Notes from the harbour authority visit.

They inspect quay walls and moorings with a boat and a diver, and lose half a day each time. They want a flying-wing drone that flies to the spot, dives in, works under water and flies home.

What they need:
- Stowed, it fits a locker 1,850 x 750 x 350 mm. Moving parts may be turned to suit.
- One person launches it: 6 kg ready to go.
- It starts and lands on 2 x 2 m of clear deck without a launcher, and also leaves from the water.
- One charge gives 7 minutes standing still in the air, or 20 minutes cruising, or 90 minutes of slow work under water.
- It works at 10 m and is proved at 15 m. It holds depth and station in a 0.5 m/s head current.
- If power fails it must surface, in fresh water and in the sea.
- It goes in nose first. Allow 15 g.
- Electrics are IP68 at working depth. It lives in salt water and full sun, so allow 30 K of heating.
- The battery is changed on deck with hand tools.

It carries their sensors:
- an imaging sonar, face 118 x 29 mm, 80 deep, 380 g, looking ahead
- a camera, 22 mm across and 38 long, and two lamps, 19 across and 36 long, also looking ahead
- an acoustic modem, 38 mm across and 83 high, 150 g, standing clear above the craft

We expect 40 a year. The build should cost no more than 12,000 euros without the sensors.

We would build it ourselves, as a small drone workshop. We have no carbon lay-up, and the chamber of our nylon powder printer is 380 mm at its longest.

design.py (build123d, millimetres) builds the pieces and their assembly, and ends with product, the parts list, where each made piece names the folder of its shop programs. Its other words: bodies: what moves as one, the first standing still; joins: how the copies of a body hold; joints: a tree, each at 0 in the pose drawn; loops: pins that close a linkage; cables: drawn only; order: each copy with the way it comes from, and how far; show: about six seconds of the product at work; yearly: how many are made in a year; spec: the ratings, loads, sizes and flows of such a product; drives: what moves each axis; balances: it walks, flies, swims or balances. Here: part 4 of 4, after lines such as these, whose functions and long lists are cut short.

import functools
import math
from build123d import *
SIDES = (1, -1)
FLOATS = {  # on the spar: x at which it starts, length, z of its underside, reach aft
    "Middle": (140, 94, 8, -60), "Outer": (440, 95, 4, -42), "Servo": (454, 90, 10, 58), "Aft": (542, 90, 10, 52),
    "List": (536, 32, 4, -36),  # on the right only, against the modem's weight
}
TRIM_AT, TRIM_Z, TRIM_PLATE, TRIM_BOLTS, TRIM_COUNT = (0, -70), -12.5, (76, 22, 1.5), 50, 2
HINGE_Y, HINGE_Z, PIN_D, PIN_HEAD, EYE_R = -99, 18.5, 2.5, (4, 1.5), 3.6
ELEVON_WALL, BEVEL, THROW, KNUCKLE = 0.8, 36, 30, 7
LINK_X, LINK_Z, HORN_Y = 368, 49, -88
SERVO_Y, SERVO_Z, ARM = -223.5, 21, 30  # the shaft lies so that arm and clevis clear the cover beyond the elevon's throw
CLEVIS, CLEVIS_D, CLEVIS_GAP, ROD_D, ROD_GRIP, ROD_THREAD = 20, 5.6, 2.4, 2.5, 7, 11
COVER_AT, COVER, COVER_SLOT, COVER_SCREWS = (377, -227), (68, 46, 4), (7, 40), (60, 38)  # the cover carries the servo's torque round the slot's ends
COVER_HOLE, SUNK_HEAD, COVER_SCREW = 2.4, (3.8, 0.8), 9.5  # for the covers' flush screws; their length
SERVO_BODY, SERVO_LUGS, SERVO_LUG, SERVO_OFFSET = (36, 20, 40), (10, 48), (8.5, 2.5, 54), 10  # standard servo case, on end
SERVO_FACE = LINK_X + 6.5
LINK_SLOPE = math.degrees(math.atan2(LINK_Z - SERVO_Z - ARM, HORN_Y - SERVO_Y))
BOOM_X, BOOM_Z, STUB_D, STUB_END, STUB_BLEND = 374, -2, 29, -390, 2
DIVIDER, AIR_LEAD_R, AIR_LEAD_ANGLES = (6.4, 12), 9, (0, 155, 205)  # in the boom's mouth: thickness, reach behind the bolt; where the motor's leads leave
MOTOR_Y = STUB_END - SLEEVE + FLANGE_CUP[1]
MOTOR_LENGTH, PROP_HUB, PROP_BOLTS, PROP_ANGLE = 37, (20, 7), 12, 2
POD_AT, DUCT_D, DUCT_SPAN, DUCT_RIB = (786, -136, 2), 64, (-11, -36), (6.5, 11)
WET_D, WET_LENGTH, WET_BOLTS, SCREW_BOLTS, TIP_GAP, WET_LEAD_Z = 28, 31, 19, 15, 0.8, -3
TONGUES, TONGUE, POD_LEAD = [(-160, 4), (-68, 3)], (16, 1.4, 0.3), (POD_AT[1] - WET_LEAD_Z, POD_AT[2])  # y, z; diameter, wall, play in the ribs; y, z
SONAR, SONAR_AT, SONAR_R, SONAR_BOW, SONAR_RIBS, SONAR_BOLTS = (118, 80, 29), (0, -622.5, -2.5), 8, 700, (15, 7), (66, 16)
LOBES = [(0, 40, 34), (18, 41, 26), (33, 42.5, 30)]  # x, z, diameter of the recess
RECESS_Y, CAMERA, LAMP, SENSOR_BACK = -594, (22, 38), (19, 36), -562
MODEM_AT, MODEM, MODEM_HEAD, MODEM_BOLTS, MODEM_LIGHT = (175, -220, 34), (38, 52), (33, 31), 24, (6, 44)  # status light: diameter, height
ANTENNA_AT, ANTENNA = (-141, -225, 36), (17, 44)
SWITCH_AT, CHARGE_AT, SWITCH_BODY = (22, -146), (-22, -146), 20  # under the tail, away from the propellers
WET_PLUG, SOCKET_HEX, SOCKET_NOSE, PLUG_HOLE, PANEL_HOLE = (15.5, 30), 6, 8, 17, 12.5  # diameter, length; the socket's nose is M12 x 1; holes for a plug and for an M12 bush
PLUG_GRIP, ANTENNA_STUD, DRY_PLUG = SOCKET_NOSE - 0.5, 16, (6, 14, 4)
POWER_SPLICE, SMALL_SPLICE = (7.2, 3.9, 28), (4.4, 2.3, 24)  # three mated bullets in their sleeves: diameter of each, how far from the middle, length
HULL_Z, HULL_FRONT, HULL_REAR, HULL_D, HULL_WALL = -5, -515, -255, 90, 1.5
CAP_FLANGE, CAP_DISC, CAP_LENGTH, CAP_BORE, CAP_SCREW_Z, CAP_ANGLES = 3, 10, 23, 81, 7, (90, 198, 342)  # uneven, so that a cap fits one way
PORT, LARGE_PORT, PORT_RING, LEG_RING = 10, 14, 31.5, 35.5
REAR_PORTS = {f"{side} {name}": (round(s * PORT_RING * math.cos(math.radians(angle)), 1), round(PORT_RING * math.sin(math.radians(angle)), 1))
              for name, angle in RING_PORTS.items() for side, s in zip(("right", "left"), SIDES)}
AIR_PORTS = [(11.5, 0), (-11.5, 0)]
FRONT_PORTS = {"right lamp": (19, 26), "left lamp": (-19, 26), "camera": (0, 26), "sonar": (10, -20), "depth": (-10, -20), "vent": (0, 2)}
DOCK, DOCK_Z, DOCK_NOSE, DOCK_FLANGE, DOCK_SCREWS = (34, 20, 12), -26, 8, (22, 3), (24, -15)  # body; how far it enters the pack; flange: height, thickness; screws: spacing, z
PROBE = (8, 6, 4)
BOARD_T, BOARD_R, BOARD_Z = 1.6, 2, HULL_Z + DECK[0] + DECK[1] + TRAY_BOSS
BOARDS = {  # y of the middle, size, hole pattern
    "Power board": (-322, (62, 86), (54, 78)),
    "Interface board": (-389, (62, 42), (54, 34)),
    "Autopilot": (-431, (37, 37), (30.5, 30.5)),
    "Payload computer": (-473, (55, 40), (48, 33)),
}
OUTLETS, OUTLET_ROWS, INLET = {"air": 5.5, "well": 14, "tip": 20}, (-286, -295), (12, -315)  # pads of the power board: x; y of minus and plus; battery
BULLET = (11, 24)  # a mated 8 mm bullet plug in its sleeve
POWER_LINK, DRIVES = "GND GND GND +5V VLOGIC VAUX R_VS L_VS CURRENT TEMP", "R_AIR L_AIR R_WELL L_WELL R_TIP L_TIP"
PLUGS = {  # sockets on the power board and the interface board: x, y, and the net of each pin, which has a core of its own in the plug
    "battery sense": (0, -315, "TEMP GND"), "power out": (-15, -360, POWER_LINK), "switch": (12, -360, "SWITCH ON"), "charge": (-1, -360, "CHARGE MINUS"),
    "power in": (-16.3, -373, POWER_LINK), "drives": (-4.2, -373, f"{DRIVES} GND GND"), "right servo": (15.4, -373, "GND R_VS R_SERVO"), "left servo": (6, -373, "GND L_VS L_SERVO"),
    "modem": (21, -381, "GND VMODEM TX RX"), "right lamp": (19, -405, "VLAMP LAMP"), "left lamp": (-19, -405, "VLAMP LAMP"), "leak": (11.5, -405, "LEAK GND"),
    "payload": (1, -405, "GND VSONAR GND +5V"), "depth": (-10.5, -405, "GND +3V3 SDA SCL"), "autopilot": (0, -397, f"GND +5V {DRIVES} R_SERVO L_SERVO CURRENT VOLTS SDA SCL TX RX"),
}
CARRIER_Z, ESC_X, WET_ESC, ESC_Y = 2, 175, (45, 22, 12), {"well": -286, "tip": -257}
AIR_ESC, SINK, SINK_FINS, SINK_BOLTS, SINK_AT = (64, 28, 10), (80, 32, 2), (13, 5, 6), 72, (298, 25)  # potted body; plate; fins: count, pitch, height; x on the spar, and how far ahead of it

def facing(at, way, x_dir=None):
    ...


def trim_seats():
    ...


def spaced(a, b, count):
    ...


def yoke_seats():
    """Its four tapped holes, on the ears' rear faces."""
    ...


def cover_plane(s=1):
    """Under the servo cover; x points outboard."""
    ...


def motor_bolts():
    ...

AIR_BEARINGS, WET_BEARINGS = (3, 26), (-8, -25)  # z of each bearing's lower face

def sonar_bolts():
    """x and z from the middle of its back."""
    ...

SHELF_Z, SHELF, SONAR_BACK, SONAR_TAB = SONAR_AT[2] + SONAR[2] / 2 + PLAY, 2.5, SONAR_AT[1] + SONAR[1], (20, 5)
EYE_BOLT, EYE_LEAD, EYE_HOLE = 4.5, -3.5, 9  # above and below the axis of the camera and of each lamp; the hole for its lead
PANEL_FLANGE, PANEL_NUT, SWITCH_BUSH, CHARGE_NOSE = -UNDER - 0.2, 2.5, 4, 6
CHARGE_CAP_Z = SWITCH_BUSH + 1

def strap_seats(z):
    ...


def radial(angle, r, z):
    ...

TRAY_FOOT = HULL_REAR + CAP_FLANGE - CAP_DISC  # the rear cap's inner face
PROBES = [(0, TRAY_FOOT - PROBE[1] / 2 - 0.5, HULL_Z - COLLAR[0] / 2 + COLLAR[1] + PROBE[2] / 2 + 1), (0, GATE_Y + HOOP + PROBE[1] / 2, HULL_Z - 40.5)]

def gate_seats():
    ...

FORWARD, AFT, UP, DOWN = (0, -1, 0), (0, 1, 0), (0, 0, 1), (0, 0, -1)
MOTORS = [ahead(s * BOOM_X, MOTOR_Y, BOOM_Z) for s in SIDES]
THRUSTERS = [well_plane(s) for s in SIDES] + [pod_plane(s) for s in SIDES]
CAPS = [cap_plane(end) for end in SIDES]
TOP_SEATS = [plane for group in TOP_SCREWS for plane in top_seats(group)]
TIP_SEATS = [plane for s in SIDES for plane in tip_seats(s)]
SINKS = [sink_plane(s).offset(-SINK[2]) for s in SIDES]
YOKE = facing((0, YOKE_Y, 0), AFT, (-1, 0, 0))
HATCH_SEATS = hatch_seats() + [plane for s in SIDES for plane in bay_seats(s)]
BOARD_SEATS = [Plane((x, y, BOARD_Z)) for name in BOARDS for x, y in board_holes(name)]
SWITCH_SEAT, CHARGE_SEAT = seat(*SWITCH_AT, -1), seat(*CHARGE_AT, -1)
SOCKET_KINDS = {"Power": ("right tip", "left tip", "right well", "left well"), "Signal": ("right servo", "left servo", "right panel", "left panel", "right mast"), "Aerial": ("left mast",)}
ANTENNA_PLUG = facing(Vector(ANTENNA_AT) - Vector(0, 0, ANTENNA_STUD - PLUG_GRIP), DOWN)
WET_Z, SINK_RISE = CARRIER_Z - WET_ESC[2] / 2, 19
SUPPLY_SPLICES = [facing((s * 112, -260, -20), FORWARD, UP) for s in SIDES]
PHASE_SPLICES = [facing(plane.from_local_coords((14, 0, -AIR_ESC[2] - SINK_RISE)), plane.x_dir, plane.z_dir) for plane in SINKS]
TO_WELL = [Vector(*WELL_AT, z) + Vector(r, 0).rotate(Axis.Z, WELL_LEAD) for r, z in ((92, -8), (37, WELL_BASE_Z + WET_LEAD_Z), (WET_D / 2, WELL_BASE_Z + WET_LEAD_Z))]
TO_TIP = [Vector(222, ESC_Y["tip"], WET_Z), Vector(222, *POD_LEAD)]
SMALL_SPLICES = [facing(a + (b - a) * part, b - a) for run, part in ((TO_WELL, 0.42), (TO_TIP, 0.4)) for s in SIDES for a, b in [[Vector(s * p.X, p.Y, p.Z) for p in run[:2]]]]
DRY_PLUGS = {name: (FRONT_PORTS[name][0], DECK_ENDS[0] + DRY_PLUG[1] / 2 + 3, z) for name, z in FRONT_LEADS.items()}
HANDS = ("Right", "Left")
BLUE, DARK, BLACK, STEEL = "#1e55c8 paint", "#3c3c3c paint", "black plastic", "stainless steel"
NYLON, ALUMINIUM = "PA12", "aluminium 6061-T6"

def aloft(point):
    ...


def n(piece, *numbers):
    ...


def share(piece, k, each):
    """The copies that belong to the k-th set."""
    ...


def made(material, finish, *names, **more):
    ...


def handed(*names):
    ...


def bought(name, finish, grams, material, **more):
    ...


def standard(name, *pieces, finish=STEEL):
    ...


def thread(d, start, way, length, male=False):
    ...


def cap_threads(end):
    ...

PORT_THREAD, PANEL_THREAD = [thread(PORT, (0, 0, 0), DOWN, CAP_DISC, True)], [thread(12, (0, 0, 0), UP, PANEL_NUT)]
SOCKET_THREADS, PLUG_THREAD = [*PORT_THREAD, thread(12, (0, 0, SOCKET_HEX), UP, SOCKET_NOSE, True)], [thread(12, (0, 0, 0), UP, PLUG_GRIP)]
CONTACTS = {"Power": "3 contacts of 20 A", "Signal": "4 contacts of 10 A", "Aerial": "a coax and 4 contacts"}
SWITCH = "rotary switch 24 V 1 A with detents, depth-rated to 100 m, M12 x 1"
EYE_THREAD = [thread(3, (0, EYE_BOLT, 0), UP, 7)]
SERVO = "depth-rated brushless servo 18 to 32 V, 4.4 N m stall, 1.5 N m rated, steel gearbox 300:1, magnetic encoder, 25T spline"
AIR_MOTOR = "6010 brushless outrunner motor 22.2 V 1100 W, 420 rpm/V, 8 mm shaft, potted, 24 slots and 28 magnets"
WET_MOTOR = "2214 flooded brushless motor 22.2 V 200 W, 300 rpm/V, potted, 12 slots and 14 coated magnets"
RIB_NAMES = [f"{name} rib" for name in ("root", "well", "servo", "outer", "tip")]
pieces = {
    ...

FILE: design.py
    **made(ALUMINIUM, "black anodised", "Front cap", threads=cap_threads(-1)),
    **made("FR4", "green plastic", "Power board", "Interface board"),
    "Air stator": bought(AIR_MOTOR, "aluminium", 118, "aluminium", threads=[thread(3, (x, y, 0), UP, 6.5) for x, y in motor_bolts()]),
    "Air rotor": bought(AIR_MOTOR, "aluminium", 75, "aluminium",
                        threads=[thread(5, (0, 0, AIR_BEARINGS[0] + 0.2), UP, 11.8), *(thread(3, (s * PROP_BOLTS / 2, 0, MOTOR_LENGTH), DOWN, 5.8) for s in SIDES)]),
    "Thruster stator": bought(WET_MOTOR, BLACK, 32, "aluminium", threads=[thread(3, (0, s * WET_BOLTS / 2, 0), DOWN, 5.5) for s in SIDES]),
    "Thruster rotor": bought(WET_MOTOR, BLACK, 26, "stainless steel",
                             threads=[thread(2.5, (0, 0, WET_BEARINGS[0] + 3.8), DOWN, 7.8), *(thread(3, (s * SCREW_BOLTS / 2, 0, -WET_LENGTH), UP, 5) for s in SIDES)]),
    "Air spacer": bought("bearing spacer 8.1 x 10.4 x 18, ground to suit its motor", STEEL, 4.7, "stainless steel"),
    "Thruster spacer": bought("bearing spacer 4.1 x 5.4 x 13, ground to suit its motor", STEEL, 1, "stainless steel"),
    "Right propeller": bought("carbon propeller 16 x 8 inch, clockwise", "#6a6a6a plastic", 28, "carbon fibre"),
    "Left propeller": bought("carbon propeller 16 x 8 inch, anticlockwise", "#6a6a6a plastic", 28, "carbon fibre"),
    "Servo case": bought(SERVO, BLACK, 72, "aluminium"),
    "Servo output": bought(SERVO, STEEL, 4, "stainless steel", threads=[thread(3, (-5.5, 0, 0), (1, 0, 0), 6.5)]),
    "Servo arm": bought("25T servo arm, 30 mm, eye reamed 2 mm", "#b0201c paint", 2, "aluminium"),
    "Clevis": bought("M2.5 clevis", BLACK, 0.6, "PA6-GF30", threads=[thread(ROD_D, (0, CLEVIS, 0), FORWARD, ROD_GRIP + 2)]),
    "Clevis screw": bought("fitted bolt M2 x 8, plain shank 2 h7", "blackened stainless steel", 0.3, "stainless steel", threads=[thread(2, (0, 0, -CLEVIS_D), DOWN, 8 - CLEVIS_D, True)]),
    "Air controller": bought("potted brushless motor controller 22.2 V 60 A on a finned plate, field-oriented down to 100 rpm, with current limit", "#30343a plastic", 62, "aluminium"),
    "Thruster controller": bought("potted reversible brushless motor controller 22.2 V 20 A", "#30343a plastic", 20, "aluminium"),
    "Sonar": bought("multibeam imaging sonar 24 V 10 W", "#4b4f46 plastic", 380, "aluminium", threads=[thread(3, (x, SONAR[1], z), FORWARD, 7) for x, z in sonar_bolts()]),
    "Camera": bought("sealed camera with dome port 5 V 1 W", "#b8bcc0 plastic", 30, "aluminium", threads=EYE_THREAD),
    "Lamp": bought("sealed LED lamp 24 V 5 W", "#c8b840 plastic", 20, "aluminium", threads=EYE_THREAD),
    "Acoustic modem": bought("acoustic modem with USBL transponder 24 V 6 W", BLACK, 150, "acetal", threads=[thread(3, (s * MODEM_BOLTS / 2, 0, 0), UP, 7) for s in SIDES]),
    "Antenna": bought("sealed helix antenna for GNSS and telemetry, with compass, on an M12 x 1 bulkhead socket", "#2c2c30 plastic", 18, "PC", threads=[thread(12, (0, 0, 0), DOWN, ANTENNA_STUD, True)]),
    "Main switch": bought(SWITCH, "black anodised", 10, "aluminium", threads=[thread(12, (0, 0, PANEL_FLANGE), UP, SWITCH_BUSH - PANEL_FLANGE, True)]),
    "Switch knob": bought(SWITCH, STEEL, 4, "stainless steel"),
    "Charge socket": bought("keyed bulkhead socket 30 V 10 A, depth-rated to 100 m with its cap, M12 x 1", "black anodised", 9, "aluminium",
                            threads=[thread(12, (0, 0, PANEL_FLANGE), UP, CHARGE_CAP_Z + CHARGE_NOSE - PANEL_FLANGE, True)]),
    "Charge cap": bought("pressure cap with O-ring, 100 m, M12 x 1", BLACK, 1.5, "acetal", threads=[thread(12, (0, 0, 0), UP, CHARGE_NOSE)]),
    **{f"{kind} socket": bought(f"keyed micro bulkhead socket, 300 m, {contacts}, M10 x 1 with face seal", "#b0201c paint", 6, "aluminium", threads=SOCKET_THREADS) for kind, contacts in CONTACTS.items()},
    **{f"{kind} plug": bought(f"keyed micro plug with O-ring and locking sleeve, 300 m, {contacts}", BLACK, 6, "acetal", threads=PLUG_THREAD) for kind, contacts in CONTACTS.items()},
    "Power splice": bought("three pairs of 5 mm gold bullets 100 A in glue-lined sleeves", BLACK, 11, "brass"),
    "Small splice": bought("three pairs of 2 mm gold bullets 20 A in glue-lined sleeves", BLACK, 3, "brass"),
    "Dry plug": bought("latching wire-to-wire plug, 1.25 pitch, mated pair", "white plastic", 0.4, "PA6"),
    "Penetrator": bought("compression cable penetrator M10 x 1 with face seal", "#b0201c paint", 6, "aluminium", threads=PORT_THREAD),
    "Large penetrator": bought("potted cable penetrator M14 x 1 with face seal", "#b0201c paint", 10, "aluminium", threads=[thread(LARGE_PORT, (0, 0, 0), DOWN, CAP_DISC, True)]),
    "Depth sensor": bought("depth sensor 30 bar 3.3 V, M10 x 1 with face seal", "#2060b0 paint", 7, "aluminium", threads=PORT_THREAD),
    "Vent plug": bought("pressure relief valve 0.5 bar with vacuum test port, M10 x 1 with face seal", BLACK, 7, "aluminium", threads=PORT_THREAD),
    "Battery": bought("lithium-ion battery 6S2P 22.2 V 10000 mAh 140 A, tabless 21700 cells, with protection, balancer and thermistor", "#384a66 plastic", 870, "PVC"),
    "Battery dock": bought("blind-mate blade connector, 2 contacts of 150 A and 2 for the thermistor", "#d8b020 plastic", 14, "PA6-GF30"),
    "Hull pad": bought("self-adhesive firm EPDM sponge strip 8 x 3", "black rubber", 0.3, "foam"),
    "Battery pad": bought("self-adhesive EPDM sponge pad", "black rubber", 0.3, "foam"),
    "Battery plug": bought("sleeved bullet plug 8 mm 200 A, mated pair; the board's half is male on one pole and female on the other", "brass", 9, "brass"),
    "Leak probe": bought("self-adhesive sponge leak probe", "#d8c890 plastic", 0.3, "PVC"),
    "Fin grommet": bought("split rubber grommet for a 10 mm hole and a 4.5 mm cable", "black rubber", 0.6, "rubber"),
    "Spar grommet": bought("split rubber grommet for a 16 mm hole, bore 12.5", "black rubber", 0.7, "rubber"),
    "Autopilot": bought("autopilot module 5 V 2 W with inertial unit, GNSS receiver, telemetry radio and logger", "#202830 plastic", 22, "FR4"),
    "Payload computer": bought("payload computer module 5 V 4 W with Ethernet and camera input", "#1c5a38 plastic", 30, "FR4"),
    # Bearings for sea water: rings of nitrogen stainless steel X30CrMoN15-1, hardened to 58 HRC, balls of silicon nitride, cage of PEEK.
    # A 688 bears about 700 N at rest, twelve times the propeller's pull.
    **standard("BEARING 688", "Air bearing outer ring", "Air bearing inner ring"),
    **standard("BEARING 684", "Thruster bearing outer ring", "Thruster bearing inner ring"),
    **standard("ORING 82x2", "O-ring", finish="black rubber"),
    **standard("INSERT M5x6", "Top insert", finish="brass"),
    **standard("INSERT M3x4", "Small insert", finish="brass"),
    **standard("ISO7380 M5x8", "Top screw"),
    **standard("ISO7380 M3x30", "Cross bolt", finish="blackened stainless steel"),
    **standard("ISO7380 M5x10", "Air shaft screw"),
    **standard("ISO7380 M3x12", "Propeller screw", finish="blackened stainless steel"),
    **standard("ISO7380 M3x8", "Impeller screw", "Sensor screw", "Gate screw", "Trim screw"),
    **standard("ISO7380 M3x6", "Hatch screw", "Tip screw", "Arm screw", "Board screw", "Yoke screw"),
    **standard("ISO7380 M2.5x6", "Thruster shaft screw"),
    **standard("ISO4762 M3x12", "Tray screw"),
    **standard("ISO4762 M3x10", "Strap screw", "Sonar screw"),
    **standard("ISO4762 M3x10", "Cone screw", finish="blackened stainless steel"),
    **standard("ISO4762 M3x8", "Motor screw", "Modem screw"),
    **standard("ISO4762 M3x6", "Cap screw"),
    **standard("ISO10511 M2", "Clevis nut", finish="blackened stainless steel"),
    **standard("ISO4032 M2.5", "Pushrod nut"),
    **standard("TAPPING 2.9x9.5", "Servo screw", "Pod screw", "Controller screw", "Dock screw"),
    "Cover screw": bought("countersunk thread-forming screw ISO 7050 2.2 x 9.5", "#3c3c3c paint", 0.2, "stainless steel", threads=[thread(2.2, (0, 0, -COVER[2]), DOWN, COVER_SCREW - COVER[2], True)]),
    **{name: bought("panel nut M12 x 1, 14 across flats", STEEL, 1.2, "stainless steel", threads=PANEL_THREAD) for name in ("Switch nut", "Antenna nut")},
}

RIBS, FRONT_SPARS = ([f"{piece}-1" for piece in handed(*names)] for names in (RIB_NAMES, ["front spar"]))
JOINERS = [f"{piece}-1" for piece in handed("inner joiner", "outer joiner")]
FRAME = FRONT_SPARS + RIBS + n("Rear spar") + JOINERS
UPPER_STRINGERS, LOWER_STRINGERS = (share("Inner stringer", k, 2) + share("Outer stringer", k, 2) for k in (0, 1))
THRUSTER_NAMES = [f"{hand.lower()} {place} thruster" for place in ("well", "tip") for hand in HANDS]
IMPELLERS = [f"{hand} impeller-{k}" for k in (1, 2) for hand in HANDS]
INSERT_HOMES = 2 * ["Nose bezel-1"] + 10 * ["Hull cradle-1"] + 3 * ["Right carrier-1", "Left carrier-1"]
SMALL_INSERTS = {"Hatch frame": 6, "Right bay frame": 4, "Left bay frame": 4, "Right fin": 3, "Left fin": 3, "Hull cradle": 4, "Tray": 18, "Trim pocket": 2}
SMALL_INSERT_HOMES = [f"{home}-1" for home, count in SMALL_INSERTS.items() for _ in range(count)]

bodies, joints, loops, drives = {"airframe": []}, [], [], []
joins = [[copy, skin, "glue"] for copy in FRAME for skin in ("Upper skin-1", "Lower skin-1")]
joins += [[f"{piece}-1", "Lower skin-1", "glue"] for piece in ("Upper skin", "Hatch frame", "Trim pocket", *handed("bay frame", "controller frame"))]
joins += [[copy, "Upper skin-1", "glue"] for copy in UPPER_STRINGERS] + [[copy, "Lower skin-1", "glue"] for copy in LOWER_STRINGERS]
joins += [[rib, "Rear spar-1", "glue"] for rib in RIBS] + [[foam, "Hull cradle-1", "glue"] for foam in n("Nose float") + n("Inner float", 1, 2)] + [[probe, "Tray-1", "glue"] for probe in n("Leak probe", 1, 2)]
joins += [[f"{mast} socket-1", other, "glue"] for hand, mast in zip(HANDS, ("Modem", "Antenna")) for other in ("Upper skin-1", f"{hand} well rib-1", "Rear spar-1")]
# The knurled inserts are melted into the nylon, not pressed cold
joins += [[f"Top insert-{k}", home, "press"] for k, home in enumerate(INSERT_HOMES, 1)] + [[f"Small insert-{k}", home, "press"] for k, home in enumerate(SMALL_INSERT_HOMES, 1)]
joins += [[pad, "Hull cradle-1", "glue"] for pad in n("Hull pad", 1, 2)]
joins += [["Battery pad-1", "Battery gate-1", "glue"]] + [[plug, "Power board-1", "solder"] for plug in n("Battery plug", 1, 2)]


def lock(screws, piece):
    joins.extend([screw, piece, "glue"] for screw in screws)


def hinge(name, on_body, copies, at, axis, **more):
    bodies[name] = copies
    joints.append({"name": name, "type": "hinge", "on": on_body, "moves": name, "at": aloft(at), "axis": list(axis), **more})


def motor(kind, k, name, plane, carried, **rating):
    """A direct drive: the rotor runs in two ball bearings in its stator."""
    stator, rotor = f"{kind} stator-{k + 1}", f"{kind} rotor-{k + 1}"
    inner, outer = (share(f"{kind} bearing {ring} ring", k, 2) for ring in ("inner", "outer"))
    hinge(name, "airframe", [rotor, *inner, f"{kind} spacer-{k + 1}", f"{kind} shaft screw-{k + 1}", *carried], plane.origin, -plane.z_dir)
    joins.extend([[ring, stator, "press"] for ring in outer] + [[ring, rotor, "press"] for ring in inner])
    lock([f"{kind} shaft screw-{k + 1}", *carried[1:]], rotor)
    lock(share("Motor screw", k, 4) if kind == "Air" else share("Cone screw", k, 2), stator)
    drives.append({"joint": name, "by": [stator, rotor], **rating})


for k, (s, hand) in enumerate(zip(SIDES, HANDS)):
    side, copy = hand.lower(), k + 1
    motor("Air", k, f"{side} propeller", MOTORS[k], n(f"{hand} propeller") + share("Propeller screw", k, 2), rated=0.9, peak=1.35, speed=48000)  # 40 A and 60 A; 56 N at full speed
    hinge(f"{side} elevon", "airframe", [f"{hand} inner elevon-1", f"{hand} outer elevon-1", f"Horn-{copy}"], (s * LINK_X, HINGE_Y, HINGE_Z), (1, 0, 0), range=[-THROW, THROW])
    hinge(f"{side} servo", "airframe", [f"Servo output-{copy}", f"Servo arm-{copy}", f"Arm screw-{copy}"], (s * LINK_X, SERVO_Y, SERVO_Z), (1, 0, 0))
    hinge(f"{side} pushrod", f"{side} servo", [f"Pushrod-{copy}", *(part for name in ("Pushrod nut", "Clevis", "Clevis screw", "Clevis nut") for part in share(name, k, 2))], (s * LINK_X, SERVO_Y, SERVO_Z + ARM), (1, 0, 0))
    loops.append({"between": [f"{side} pushrod", f"{side} elevon"], "at": aloft((s * LINK_X, HORN_Y, LINK_Z)), "axis": [1, 0, 0]})
    drives.append({"joint": f"{side} elevon", "by": [f"Servo case-{copy}", f"Servo output-{copy}"], "rated": 1.15, "peak": 3.4, "speed": 350})  # the link gives 0.82 of the servo's torque at least; the rest is left for friction
    lock(n("Arm screw", copy), f"Servo output-{copy}")
    lock(n("Cross bolt", copy), f"Motor sleeve-{copy}")
    joins += [[f"{hand} inner elevon-1", other, "glue"] for other in (f"{hand} outer elevon-1", f"Horn-{copy}")]
    joins += [[f"{hand} {piece}-1", "Upper skin-1", "glue"] for piece in ("boom stub", "well liner", "servo cradle")] + [[f"{hand} {piece}-1", "Lower skin-1", "glue"] for piece in ("boom stub", "well liner")]
    joins += [[other, FRONT_SPARS[k], "glue"] for other in ("Spar yoke-1", f"{hand} boom stub-1", *(f"{name} float-{copy}" for name in ("Root", *FLOATS) if s > 0 or name != "List"))]
    joins += [[f"{hand} {name} rib-1", other, "glue"] for name in ("well", "servo", "outer") for other in (FRONT_SPARS[k], f"Conduit-{copy}")] + [[f"{hand} root rib-1", "Spar yoke-1", "glue"]]
    joins += [[f"Boom-{copy}", other, "glue"] for other in (f"{hand} boom stub-1", f"Boom divider-{copy}")] + [["Hull cradle-1", f"{hand} root rib-1", "glue"]]
for k, name in enumerate(THRUSTER_NAMES):
    motor("Thruster", k, name, THRUSTERS[k], [IMPELLERS[k], *share("Impeller screw", k, 2)], rated=0.2, peak=0.35, speed=27000)
hinge("main switch", "airframe", n("Switch knob"), SWITCH_SEAT.origin, SWITCH_SEAT.z_dir, range=[0, 90], holds_by=["Main switch-1", "Switch knob-1"])

def lead(d, colour, *points):
    """A cable on the airframe through these corners, each bent as widely as its legs allow, up to four diameters."""
    points = [Vector(p) for p in points]
    legs = [b - a for a, b in zip(points, points[1:])]
    turns = [0, *(math.tan(math.radians(a.get_angle(b)) / 2) for a, b in zip(legs, legs[1:])), 0]
    room = [leg.length / max(a + b, 0.01) for leg, a, b in zip(legs, turns, turns[1:])]
    marks = [(points[0], legs[0])]
    for k in range(1, len(points) - 1):
        reach = turns[k] * min(4 * d, room[k - 1], room[k])
        marks += [(points[k] - legs[k - 1].normalized() * reach, legs[k - 1]), (points[k] + legs[k].normalized() * reach, legs[k])]
    marks.append((points[-1], legs[-1]))
    marks = [mark for mark, before in zip(marks, [None, *marks]) if not before or (mark[0] - before[0]).length > 0.5]
    return {"d": d, "finish": f"{colour} rubber", "through": [["airframe", aloft(p), [round(v, 3) for v in way.normalized()]] for p, way in marks]}


def beside(points, shift):
    """The same run, shifted sideways; the shift turns with each bend."""
    points, shift = [Vector(p) for p in points], Vector(shift)
    ways, run = [(b - a).normalized() for a, b in zip(points, points[1:])], [points[0] + shift]
    for point, a, b in zip(points[1:], ways, ways[1:]):
        lean = shift.dot(b) / (1 + a.dot(b))
        run.append(point + shift - a * lean)
        shift -= (a + b) * lean
    return [*run, points[-1] + shift]


def cores(d, nets, *points):
    """One wire for each net, side by side; more than six lie in two rows."""
    nets, second = nets.split(), (Vector(points[1]) - Vector(points[0])).normalized().cross(Vector(1, 0, 0))
    rows = 1 + (len(nets) > 6)
    shift = lambda k: (Vector(k // rows - (len(nets) / rows - 1) / 2, 0, 0) + second * (k % rows - (rows - 1) / 2)) * d
    colour = lambda net: "black" if net in ("GND", "MINUS") else "red" if net[0] in "+V" or net.endswith("_VS") or net == "CHARGE" else "white"
    return [lead(d, colour(net), *beside(points, shift(k))) for k, net in enumerate(nets)]


def spliced(d, colour, run, splice_at):
    """A lead in two lengths, which meet in that splice."""
    run = [Vector(p) for p in run]
    k = min(range(1, len(run)), key=lambda i: Edge.make_line(run[i - 1], run[i]).distance_to(splice_at.origin))
    way = (run[k] - run[k - 1]).normalized()
    middle = run[k] + way * (splice_at.origin - run[k]).dot(way)
    return [lead(d, colour, *run[:k], middle), lead(d, colour, middle, *run[k:])]


def trefoil(points, radius, first):
    """Three runs round a line, the first on that side."""
    along_it = Axis((0, 0, 0), Vector(points[1]) - Vector(points[0]))
    return [beside(points, Vector(first).rotate(along_it, 120 * k) * radius) for k in range(3)]


# Rails, all from the 22.2 V battery, and each behind a fuse of its own. The main switch closes three transistors in the battery's return,
# so it cuts the drives and everything else; their gates are fed from the battery, ahead of every fuse.
#   air drives  22.2 V, 60 A in hover, 120 A at full thrust: 2 x 80 A of fuses, 10 mm cable (6 mm2) to each controller, three 4 mm2 cores to each motor
#   thrusters   22.2 V, 4 x 11 A at peak: 4 x 15 A fuses, 6 mm cable to each controller, 4.5 mm to each motor; each supply cable carries a signal core
#   servos      22.2 V, 2 x 2.5 A while they stall: 2 x 4 A fuses; the autopilot's pulses join them on the interface board
#   logic       a 2 A fuse and a converter to 5 V, 2 A: autopilot, payload computer, camera, compass; 3.3 V for the supervisor, leak probes and depth sensor
#   payload     22.2 V, 1.2 A: a 4 A fuse, and behind it 1 A each for the sonar, the acoustic modem and the two lamps, which a transistor dims
#   charge      25.2 V, 3 A from the socket under the tail, through a 4 A fuse and a diode that keeps its pins dead; it only tops the pack up
# Propellers and thrusters never run hard together: the peaks are 128 A in air and 52 A under water, for a pack of 140 A, a dock of 150 A and plugs of 200 A.
# The pack's 8 usable Ah give 8 minutes of hover. It is changed at the main hatch with every lead left on: straps off, the hull's nose lifted out,
# the front cap swung aside on its loops, the gate off, and the pack pulled from its dock. The motors have no brake and no encoder; each servo closes its own loop.
# Supply pigtails are soldered to the power board, which stays with the rear cap. Servos, masts, switch and thruster controllers plug into that cap.
# A motor's lead is drawn through the wing with its bullets bare, and spliced at a hatch; the sleeves are slit and renewed when a motor is changed.
# The nose's four leads run unbroken through their penetrators, and their contacts are pushed into their plugs afterwards: the lamps' into dry plugs, the camera's and the sonar's at the payload computer.
REAR_IN, REAR_OUT, FRONT_IN = TRAY_FOOT, HULL_REAR + CAP_FLANGE + SOCKET_HEX + SOCKET_NOSE - PLUG_GRIP + WET_PLUG[1], HULL_FRONT - CAP_FLANGE + CAP_DISC
BOARD_TOP, LOOM_Z, RISER_Y = BOARD_Z + BOARD_T, 29, TRAY_FOOT - 14
rear = {name: (x, REAR_IN, HULL_Z + z) for name, (x, z) in (REAR_PORTS | dict(zip(("right air", "left air"), AIR_PORTS))).items()}
front = {name: (x, FRONT_IN, HULL_Z + z) for name, (x, z) in FRONT_PORTS.items()}
at_y = lambda point, y: (point[0], y, point[2])
socket = lambda name, z=LOOM_Z: [(*PLUGS[name][:2], z), (*PLUGS[name][:2], BOARD_TOP)]


def service_loop(name, radius, way, end):
    """A turn and more of slack in the front cap's hollow, 150 at least, so that the cap swings clear of the mouth; it ends at that x and z, heading aft."""
    port, first, last = front[name], FRONT_IN + 3, FRONT_IN + 10
    start, stop = (math.atan2(z - HULL_Z, x) for x, z in (port[::2], end))
    sweep = 2 * math.pi + (way * (stop - start)) % (2 * math.pi)
    turn = [(radius * math.cos(start + way * sweep * t), first + (last - first) * t, HULL_Z + radius * math.sin(start + way * sweep * t)) for t in spaced(0, 1, round(sweep / 0.7))[1:-1]]
    return [port, at_y(port, first), *turn, (end[0], last, end[1])]


def front_lead(name, radius, way):
    """From the front cap, through its dry plug at the tray's nose, to the interface board."""
    plug, nets = DRY_PLUGS[name], PLUGS[name][2]
    return cores(1, nets, *service_loop(name, radius, way, plug[::2]), plug) + cores(1, nets, plug, *socket(name, plug[2]))


def plugged_in(port, y):
    """A lead's start at its plug on the rear cap, and its first corner."""
    return at_y(port, REAR_OUT), at_y(port, y)


cables = []
for k, s in enumerate(SIDES):
    side, name, hand = HANDS[k].lower(), ("switch", "charge")[k], lambda *points: [(s * x, y, z) for x, y, z in points]
    air, tip, well, servo, panel = (rear[f"{side} {port}"] for port in ("air", "tip", "well", "servo", "panel"))
    wet_in, wet_out, lamp_z = ESC_X - WET_ESC[0] / 2, ESC_X + WET_ESC[0] / 2, LOBES[2][1] + EYE_LEAD
    on_sink = lambda u, rise=0: SINKS[k].from_local_coords((u, 0, -AIR_ESC[2] - rise))
    supply_end, servo_x, belly = SUPPLY_SPLICES[k].offset(-POWER_SPLICE[2] / 2).origin, SERVO_FACE + SERVO_BODY[0] - 5, (SWITCH_SEAT, CHARGE_SEAT)[k]
    supply = [supply_end, *hand((112, -300, -20), (174, -362, 2), (232, -348, -2)), on_sink(-58, SINK_RISE), on_sink(-27, SINK_RISE), on_sink(-27)]
    phases = [*hand((BOOM_X, -340, BOOM_Z), (BOOM_X, -254, BOOM_Z), (337, -254, 7), (335, -297, 8)), on_sink(43, SINK_RISE), on_sink(-14, SINK_RISE), on_sink(-14)]
    past_bolt = [[Vector(s * BOOM_X, y, BOOM_Z) + Vector(s * AIR_LEAD_R, 0, 0).rotate(Axis.Y, angle) for y in (MOTOR_Y, STUB_END)] for angle in AIR_LEAD_ANGLES]
    cables += [
        lead(10, "black", air, at_y(air, -178), *hand((112, -178, -20)), supply_end),
        *(lead(d, colour, *run) for (d, colour), run in zip(((1.6, "white"), (4.5, "red"), (4.5, "black")), trefoil(supply, POWER_SPLICE[1], UP))),
        *(part for start, run in zip(past_bolt, trefoil(phases, POWER_SPLICE[1], (s, 0, 0))) for part in spliced(4.5, "orange", start + run, PHASE_SPLICES[k])),
        lead(6, "black", *plugged_in(tip, -197), *hand((128, -197, WET_Z), (128, ESC_Y["tip"], WET_Z), (wet_in, ESC_Y["tip"], WET_Z))),
        lead(6, "black", *plugged_in(well, -197), *hand((92, -197, well[2]), (92, ESC_Y["well"], WET_Z), (wet_in, ESC_Y["well"], WET_Z))),
        *spliced(4.5, "orange", hand((wet_out, ESC_Y["tip"], WET_Z), *TO_TIP, (POD_AT[0] - WET_D / 2, *POD_LEAD)), SMALL_SPLICES[k + 2]),
        *spliced(4.5, "orange", hand((wet_out, ESC_Y["well"], WET_Z), (205, ESC_Y["well"], WET_Z), *TO_WELL), SMALL_SPLICES[k]),
        lead(4, "grey", *plugged_in(servo, -164),  # its loop lets the servo lift out
             *hand(*((x, y, servo[2]) for x, y in ((335, -164), (335, -198), (365, -198), (365, -150), (servo_x, -150), (servo_x, SERVO_Y + SERVO_BODY[1] / 2))))),
        lead(4, "red", *plugged_in(panel, -200), at_y(panel, -176), belly.offset(-SWITCH_BODY - 16).origin, belly.offset(-SWITCH_BODY).origin),
        lead(4, "black", front[f"{side} lamp"], at_y(front[f"{side} lamp"], -549),  # its loop beside the hull lets the hull's nose lift out
             *hand((57, -549, 28), (56, -515, 8), (55, -425, 8), (66, -425, -16), (66, -508, -16), (64, -508, lamp_z), (LOBES[2][0], -508, lamp_z), (LOBES[2][0], SENSOR_BACK, lamp_z))),
        *front_lead(f"{side} lamp", 37 + s, s),
        *cores(1.4, PLUGS[f"{side} servo"][2], servo, at_y(servo, RISER_Y), (s * 19, RISER_Y, 24), (s * 19, -335, LOOM_Z), *socket(f"{side} servo")),
        *cores(1.4, PLUGS[name][2], panel, at_y(panel, REAR_IN - 10), (s * 2.4, REAR_IN - 10, 27), *socket(name, LOOM_Z)),
        lead(6.5, "red" if s > 0 else "black", *hand((*INLET, DOCK_Z + DOCK[2] / 2), (*INLET, BOARD_Z - BULLET[1]))),
    ]
    for i, (kind, (x, y, z)) in enumerate((("air", air), ("well", well), ("tip", tip))):
        d, pin = 4.2 if kind == "air" else 2.6, PLUGS["drives"][0] + 1.2 * (2 * i + k - 2.5)
        for row, colour, dz in zip(OUTLET_ROWS, ("black", "red"), (d / 2, -d / 2)):
            cables.append(lead(d, colour, (x, y, z + dz), (s * OUTLETS[kind], row, z + dz), (s * OUTLETS[kind], row, BOARD_Z)))
        x, loom = x - s * d / 2, 31
        cables.append(lead(1.2, "white", (x, y, z), (x, y - 4, z), (pin, y - 4 - 4 * i, loom), (pin, PLUGS["drives"][1], loom), (pin, PLUGS["drives"][1], BOARD_TOP)))
autopilot_y, computer_y, module_top = BOARDS["Autopilot"][0], BOARDS["Payload computer"][0], BOARD_TOP + 4.5
computer_socket = lambda port: (port[0], computer_y - 19.5, BOARD_TOP + 3)
modem, antenna, eye_z, floor_z = rear["right mast"], rear["left mast"], LOBES[0][1] + EYE_LEAD, HULL_Z - 41.4
cables += [
    lead(5, "black", *plugged_in(modem, -200), (100, -200, 12), (*MODEM_AT[:2], 12), MODEM_AT),
    lead(4, "black", *plugged_in(antenna, -200), (-90, -200, 10), (ANTENNA_AT[0], -186, 6), (ANTENNA_AT[0], -199, -17), (*ANTENNA_AT[:2], -17), ANTENNA_PLUG.offset(WET_PLUG[1]).origin),
    lead(4, "black", front["camera"], at_y(front["camera"], -553), (-20, -553, 31), (-50, -540, 30), (-50, -505, -10), (-50, -440, -10), (-55, -440, -36), (-50, -520, -36), (-43, -524, 8), (-40, -524, 51),
         (-12, -520, 52), (0, -526, 46), (0, -546, eye_z), (0, SENSOR_BACK, eye_z)),
    lead(6, "black", front["sonar"], at_y(front["sonar"], -553), (50, -553, -25), (52, -490, -39), (52, -452, -39), (51, -452, -3), (51, SONAR_BACK, -3)),
    *cores(1.2, PLUGS["battery sense"][2], (*PLUGS["battery sense"][:2], DOCK_Z + DOCK[2] / 2), (*PLUGS["battery sense"][:2], BOARD_Z)),
    *cores(1.4, POWER_LINK, *socket("power out", 25)[::-1], *socket("power in", 25)),
    *cores(1.2, PLUGS["modem"][2], modem, at_y(modem, -275), (14, -300, 31), (14, -360, 31), *socket("modem", 27)),
    *(lead(2, colour, *beside([antenna, at_y(antenna, -275), (-12, -300, 32), (-12, autopilot_y + 15.5, 32), (-8, autopilot_y + 15.5, module_top)], (x, 0, 0))) for colour, x in (("black", 1), ("grey", -1))),  # aerial and compass
    *cores(1, "GND +5V D+ D-", *service_loop("camera", 31, 1, computer_socket(front["camera"])[::2]), computer_socket(front["camera"])),
    *cores(1, "GND VSONAR TX+ TX- RX+ RX-", *service_loop("sonar", 19, 1, computer_socket(front["sonar"])[::2]), computer_socket(front["sonar"])),
    *front_lead("depth", 25, -1),
    *cores(1, PLUGS["autopilot"][2], *socket("autopilot", 28)[::-1], (0, autopilot_y + 15.5, 28), (0, autopilot_y + 15.5, module_top)),
    *cores(1.2, PLUGS["payload"][2], *socket("payload", 32)[::-1], (PLUGS["payload"][0], computer_y + 17, 32), (PLUGS["payload"][0], computer_y + 17, module_top)),
    *cores(1, "GND TX RX", (-6, autopilot_y - 15.5, module_top), (-6, autopilot_y - 15.5, 25), (-6, computer_y + 17, 25), (-6, computer_y + 17, module_top)),
    # The two leak probes lie in parallel on one lead
    lead(1.6, "yellow", at_y(PROBES[1], PROBES[1][1] + PROBE[1] / 2), at_y(PROBES[1], -470), (9, -440, floor_z), (9, -310, floor_z), at_y(PROBES[0], -285), at_y(PROBES[0], PROBES[0][1] - PROBE[1] / 2)),
    lead(1.6, "yellow", Vector(PROBES[0]) + Vector(0, 0, PROBE[2] / 2), (0, PROBES[0][1], 29), (0, -300, 35), (4, -340, 35), *socket("leak", 34)),
]


def put(copies, way=None, travel=40, **more):
    step = {"put": [copies] if isinstance(copies, str) else copies, **more}
    return step | {"from": [round(v, 4) for v in Vector(way)], "travel": travel} if way is not None else step


def group(name, steps, way=None, travel=150, **more):
    return [{"group": name, "steps": steps}, put(f"@{name}", way, travel, **more)]


def each(piece, planes, numbers):
    """One step a copy, along its own axis."""
    return [put(f"{piece}-{k}", planes[k - 1].z_dir, 25) for k in numbers]


def motor_steps(kind, k, toward_rotor):
    """The shaft is pressed into the bearing under the bell while the stator's bore is still open, so that a tube anvil backs the inner ring.
    The spacer and the other bearing follow from the mounting face, under a flat drift that bears on both rings."""
    near, far = (share(f"{kind} bearing outer ring", k, 2)[i::2] + share(f"{kind} bearing inner ring", k, 2)[i::2] for i in (0, 1))
    return [put(f"{kind} stator-{k + 1}"), put(far, toward_rotor), put(f"{kind} rotor-{k + 1}", toward_rotor, 50), put(f"{kind} spacer-{k + 1}", -toward_rotor), put(near, -toward_rotor), put(f"{kind} shaft screw-{k + 1}", -toward_rotor)]


def thruster_steps(k):
    way = THRUSTERS[k].z_dir
    unit = motor_steps("Thruster", k, -way) + [put(IMPELLERS[k], -way), put(share("Impeller screw", k, 2), -way)]
    return group(THRUSTER_NAMES[k], unit, -way, 80) + [put(f"Thruster cone-{k + 1}", way, 60), put(share("Cone screw", k, 2), way, 60)]


SMALL_SEATS = HATCH_SEATS + TIP_SEATS + strap_seats(0) + BOARD_SEATS + gate_seats() + trim_seats()


def with_inserts(home):
    return [put(f"{home}-1"), *each("Small insert", SMALL_SEATS, [k for k, copy in enumerate(SMALL_INSERT_HOMES, 1) if copy == f"{home}-1"])]


# The airframe is bonded first. All that wears or fails goes in afterwards, by a hatch or from outside, and comes out the same way.
order = [put("Upper skin-1"), put(UPPER_STRINGERS, DOWN), *group("frame", [
    put("Spar yoke-1"), put(FRONT_SPARS, AFT), *each("Yoke screw", [Plane(YOKE.location * plane.location) for plane in yoke_seats()], range(1, 5)),
    *group("cradle", [*with_inserts("Hull cradle"), *each("Top insert", TOP_SEATS, range(3, 13)), put(n("Hull pad", 1, 2), DOWN)], DOWN),
    put(n("Spar grommet", 1, 2), in_place="opened"), put(n("Root float", 1, 2) + n("Servo float", 1, 2) + n("Aft float", 1, 2), AFT),
    put(n("Middle float", 1, 2) + n("Outer float", 1, 2) + n("List float"), FORWARD), put(RIBS, DOWN, 120), put("Rear spar-1", DOWN, 120),
    *(put(f"Conduit-{k}", (s, 0, 0), 520) for k, s in enumerate(SIDES, 1)), put(JOINERS, FORWARD)], DOWN, 130)]
order += each("Top screw", TOP_SEATS, range(3, 13))
order += [put(["Modem socket-1", "Antenna socket-1"], DOWN, 110), put(n("Nose float") + n("Inner float", 1, 2), DOWN, 130)]
for k, hand in enumerate(HANDS):
    copy, numbers = k + 1, range(13 + k, 19, 2)
    order += [put([f"{hand} {piece}-1" for piece in ("boom stub", "well liner", "servo cradle")], DOWN, 120), put(f"Boom-{copy}", FORWARD, 330), put(f"Boom divider-{copy}", FORWARD, 220)]
    order += group(f"{hand} carrier", [put(f"{hand} carrier-1"), *each("Top insert", TOP_SEATS, numbers)], DOWN, 110) + each("Top screw", TOP_SEATS, numbers)
order += group("nose", [
    put("Nose bezel-1"), *each("Top insert", TOP_SEATS, (1, 2)), put(["Sonar-1", "Camera-1", *n("Lamp", 1, 2)], FORWARD, 110), put(n("Sensor screw", 1, 2, 3) + share("Sonar screw", 0, 4), AFT, 50)],
    path=[[0, 45, 0], [0, 0, -130]]) + each("Top screw", TOP_SEATS, (1, 2))
order += group("lower shell", [
    put("Lower skin-1"), *(step for frame in ("Hatch frame", "Trim pocket", *handed("bay frame")) for step in group(frame.lower(), with_inserts(frame), UP, 80)),
    put([f"{frame}-1" for frame in handed("controller frame")] + LOWER_STRINGERS, UP, 80), put(["Main switch-1", "Switch knob-1"], -SWITCH_SEAT.z_dir), put("Charge socket-1", -CHARGE_SEAT.z_dir),
    put("Switch nut-1", SWITCH_SEAT.z_dir), put("Switch nut-2", CHARGE_SEAT.z_dir), put("Charge cap-1", CHARGE_SEAT.z_dir)], DOWN, 100)
order += [put(["Acoustic modem-1", "Antenna-1"], UP), put(n("Modem screw", 1, 2) + n("Antenna nut"), DOWN, 100), put("Aerial plug-2", DOWN, 100)]
for k, (s, hand) in enumerate(zip(SIDES, HANDS)):
    copy, outboard, inboard = k + 1, (s, 0, 0), (-s, 0, 0)
    order += [put(share("Thruster controller", k, 2), DOWN, 90), put(share("Controller screw", k, 4), DOWN, 90)]
    order += group(f"{hand} elevon", [put(f"{hand} inner elevon-1"), put(f"Horn-{copy}", UP), put(f"{hand} outer elevon-1", outboard)], AFT, 140) + [put(f"Hinge pin-{copy}", outboard, 700)]
    order += group(f"{hand} servo", [
        put([f"Servo case-{copy}", f"Servo output-{copy}"]), put(f"Servo arm-{copy}", inboard), put(f"Arm screw-{copy}", inboard),
        put(f"{hand} servo cover-1", path=[[0, SERVO_BODY[1] - 0.5, 0], [0, 0, 80]]), put(share("Servo screw", k, 4), outboard)], UP, 80)
    order += [put(share("Cover screw", k, 4), cover_plane(s).z_dir)]
    ends = [put(f"{name}-{2 * k + j}", Vector(way).rotate(Axis.X, LINK_SLOPE)) for name in ("Pushrod nut", "Clevis") for j, way in ((1, FORWARD), (2, AFT))]
    order += group(f"{hand} pushrod", [put(f"Pushrod-{copy}"), *ends], UP, 90) + [put(share("Clevis screw", k, 2), (1, 0, 0), 25), put(share("Clevis nut", k, 2), (-1, 0, 0), 15)]
    order += thruster_steps(k)
    order += group(f"{hand} tip", [
        put(f"Tip duct-{copy}"), *thruster_steps(k + 2),
        *group(f"{hand} fin", [*with_inserts(f"{hand} fin"), put(f"Fin grommet-{copy}", in_place="opened")], inboard, 40),
        put(share("Pod screw", 2 * k, 3), inboard, 90), put(f"{hand} tip fairing-1", FORWARD, 130), put(share("Pod screw", 2 * k + 1, 3), inboard, 90)], outboard, 90)
    order += each("Tip screw", TIP_SEATS, range(3 * k + 1, 3 * k + 4))
    order += group(f"{hand} air drive", [*motor_steps("Air", k, Vector(FORWARD)), put(f"Motor sleeve-{copy}", AFT), put(share("Motor screw", k, 4), AFT, 70)], FORWARD, 250)
    order += [put(f"Cross bolt-{copy}", UP, 60), put(f"{hand} propeller-1", FORWARD, 160), put(share("Propeller screw", k, 2), FORWARD, 160)]
    order += [put(f"Power splice-{copy + 2}", SINKS[k].z_dir, 70), put(f"Air controller-{copy}", SINKS[k].z_dir), put(share("Controller screw", 4 + k, 2), SINKS[k].z_dir)]
    order += [put(f"Small splice-{copy}", path=[[0, 0, -7], [-s * 22, 10, 0], [0, 0, -90]]), put(f"Small splice-{copy + 2}", DOWN, 90)]
CAP_SEATS = [facing((0, 0, 0), plane.from_local_coords(radial(angle, 1, 0).origin) - plane.origin) for plane in CAPS for angle in CAP_ANGLES]
connectors = lambda part: [copy for kind, ports in SOCKET_KINDS.items() for copy in share(f"{kind} {part}", 0, len(ports))]
order += group("dry hull", [
    put("Rear cap-1"), put(n("O-ring", 1, 2), in_place="opened"), put(connectors("socket") + n("Large penetrator", 1, 2), AFT),
    *group("tray", [*with_inserts("Tray"), put("Leak probe-1", UP, 20), put("Leak probe-2", DOWN), put("Battery dock-1", AFT, 90), put(n("Dock screw", 1, 2), AFT, 90)], FORWARD),
    put(share("Tray screw", 0, 4), FORWARD, 250), *group("power board", [put("Power board-1"), put(n("Battery plug", 1, 2), DOWN)], UP, 50),
    put([f"{name}-1" for name in list(BOARDS)[1:]], UP), put(share("Board screw", 0, 16), UP), put("Hull tube-1", FORWARD, 270), *each("Cap screw", CAP_SEATS, (1, 2, 3)),
    put("Battery-1", FORWARD, 190), *group("gate", [put("Battery gate-1"), put("Battery pad-1", AFT)], FORWARD, 50), put(n("Gate screw", 1, 2) + n("Dry plug", 1, 2, 3), FORWARD, 50),
    *group("front cap", [put("Front cap-1"), put(n("O-ring", 3, 4), in_place="opened"), put(share("Penetrator", 0, 4) + ["Depth sensor-1", "Vent plug-1"], FORWARD)], FORWARD, 40),
    *each("Cap screw", CAP_SEATS, (4, 5, 6)), put(connectors("plug"), AFT)], DOWN, 260)
order += [put(n("Hull strap", 1, 2), DOWN, 200), put(share("Strap screw", 0, 4), DOWN, 200), put(n("Power splice", 1, 2), DOWN, 90)]
order += [put([f"{lid}-1" for lid in ("Hatch", *handed("bay hatch"))], DOWN, 150), *each("Hatch screw", HATCH_SEATS, range(1, len(HATCH_SEATS) + 1))]
order += [*(put(weight, DOWN) for weight in share("Trim weight", 0, TRIM_COUNT)), put(n("Trim screw", 1, 2), DOWN)]  # as many as the tank and the balance ask for


def spin(turns, *names):
    """Left and right turn against each other."""
    return {f"{hand.lower()} {name}": s * 360 * turns for name in names for s, hand in zip(SIDES, HANDS)}


def elevons(right, left):
    return {"right elevon": right, "left elevon": left}


product = {
    "name": "Flying-wing air-water drone",
    "yearly": 40,
    "balances": True,
    "pieces": pieces,
    "bodies": bodies,
    "joins": joins,
    "joints": joints,
    "loops": loops,
    "drives": drives,
    "cables": cables,
    "order": order,
    "show": [
        {"move": spin(3, "propeller") | elevons(THROW, THROW), "seconds": 1.2, "steady": True},
        {"move": spin(6, "propeller") | elevons(-THROW, -THROW), "seconds": 1.2, "steady": True},
        {"move": spin(9, "propeller") | elevons(20, -20), "seconds": 1.2, "steady": True},
        {"move": spin(10, "propeller") | spin(3, "well thruster") | spin(2, "tip thruster") | elevons(15, 15), "light": True, "seconds": 1.3, "steady": True},
        {"move": spin(5, "well thruster") | spin(-4, "tip thruster") | elevons(0, 0), "seconds": 1.3, "steady": True},
    ],
    "spec": {
        "grams": 6000,
        "volts": 22.2,
        "ip": 68,  # to the working depth of 10 m, for the hull and each potted unit; the wing floods on purpose
        "loads": [  # full thrust in air and under water, and the elevon's rated torque; the left side alike
            {"on": "Motor sleeve-1", "newtons": 56, "way": list(FORWARD)},
            {"on": "Tip duct-1", "newtons": 20, "way": list(FORWARD)},
            {"on": "Right well liner-1", "newtons": 20, "way": list(DOWN)},
            {"joint": "right elevon", "newton_metres": 1.15},
        ],
    },
}
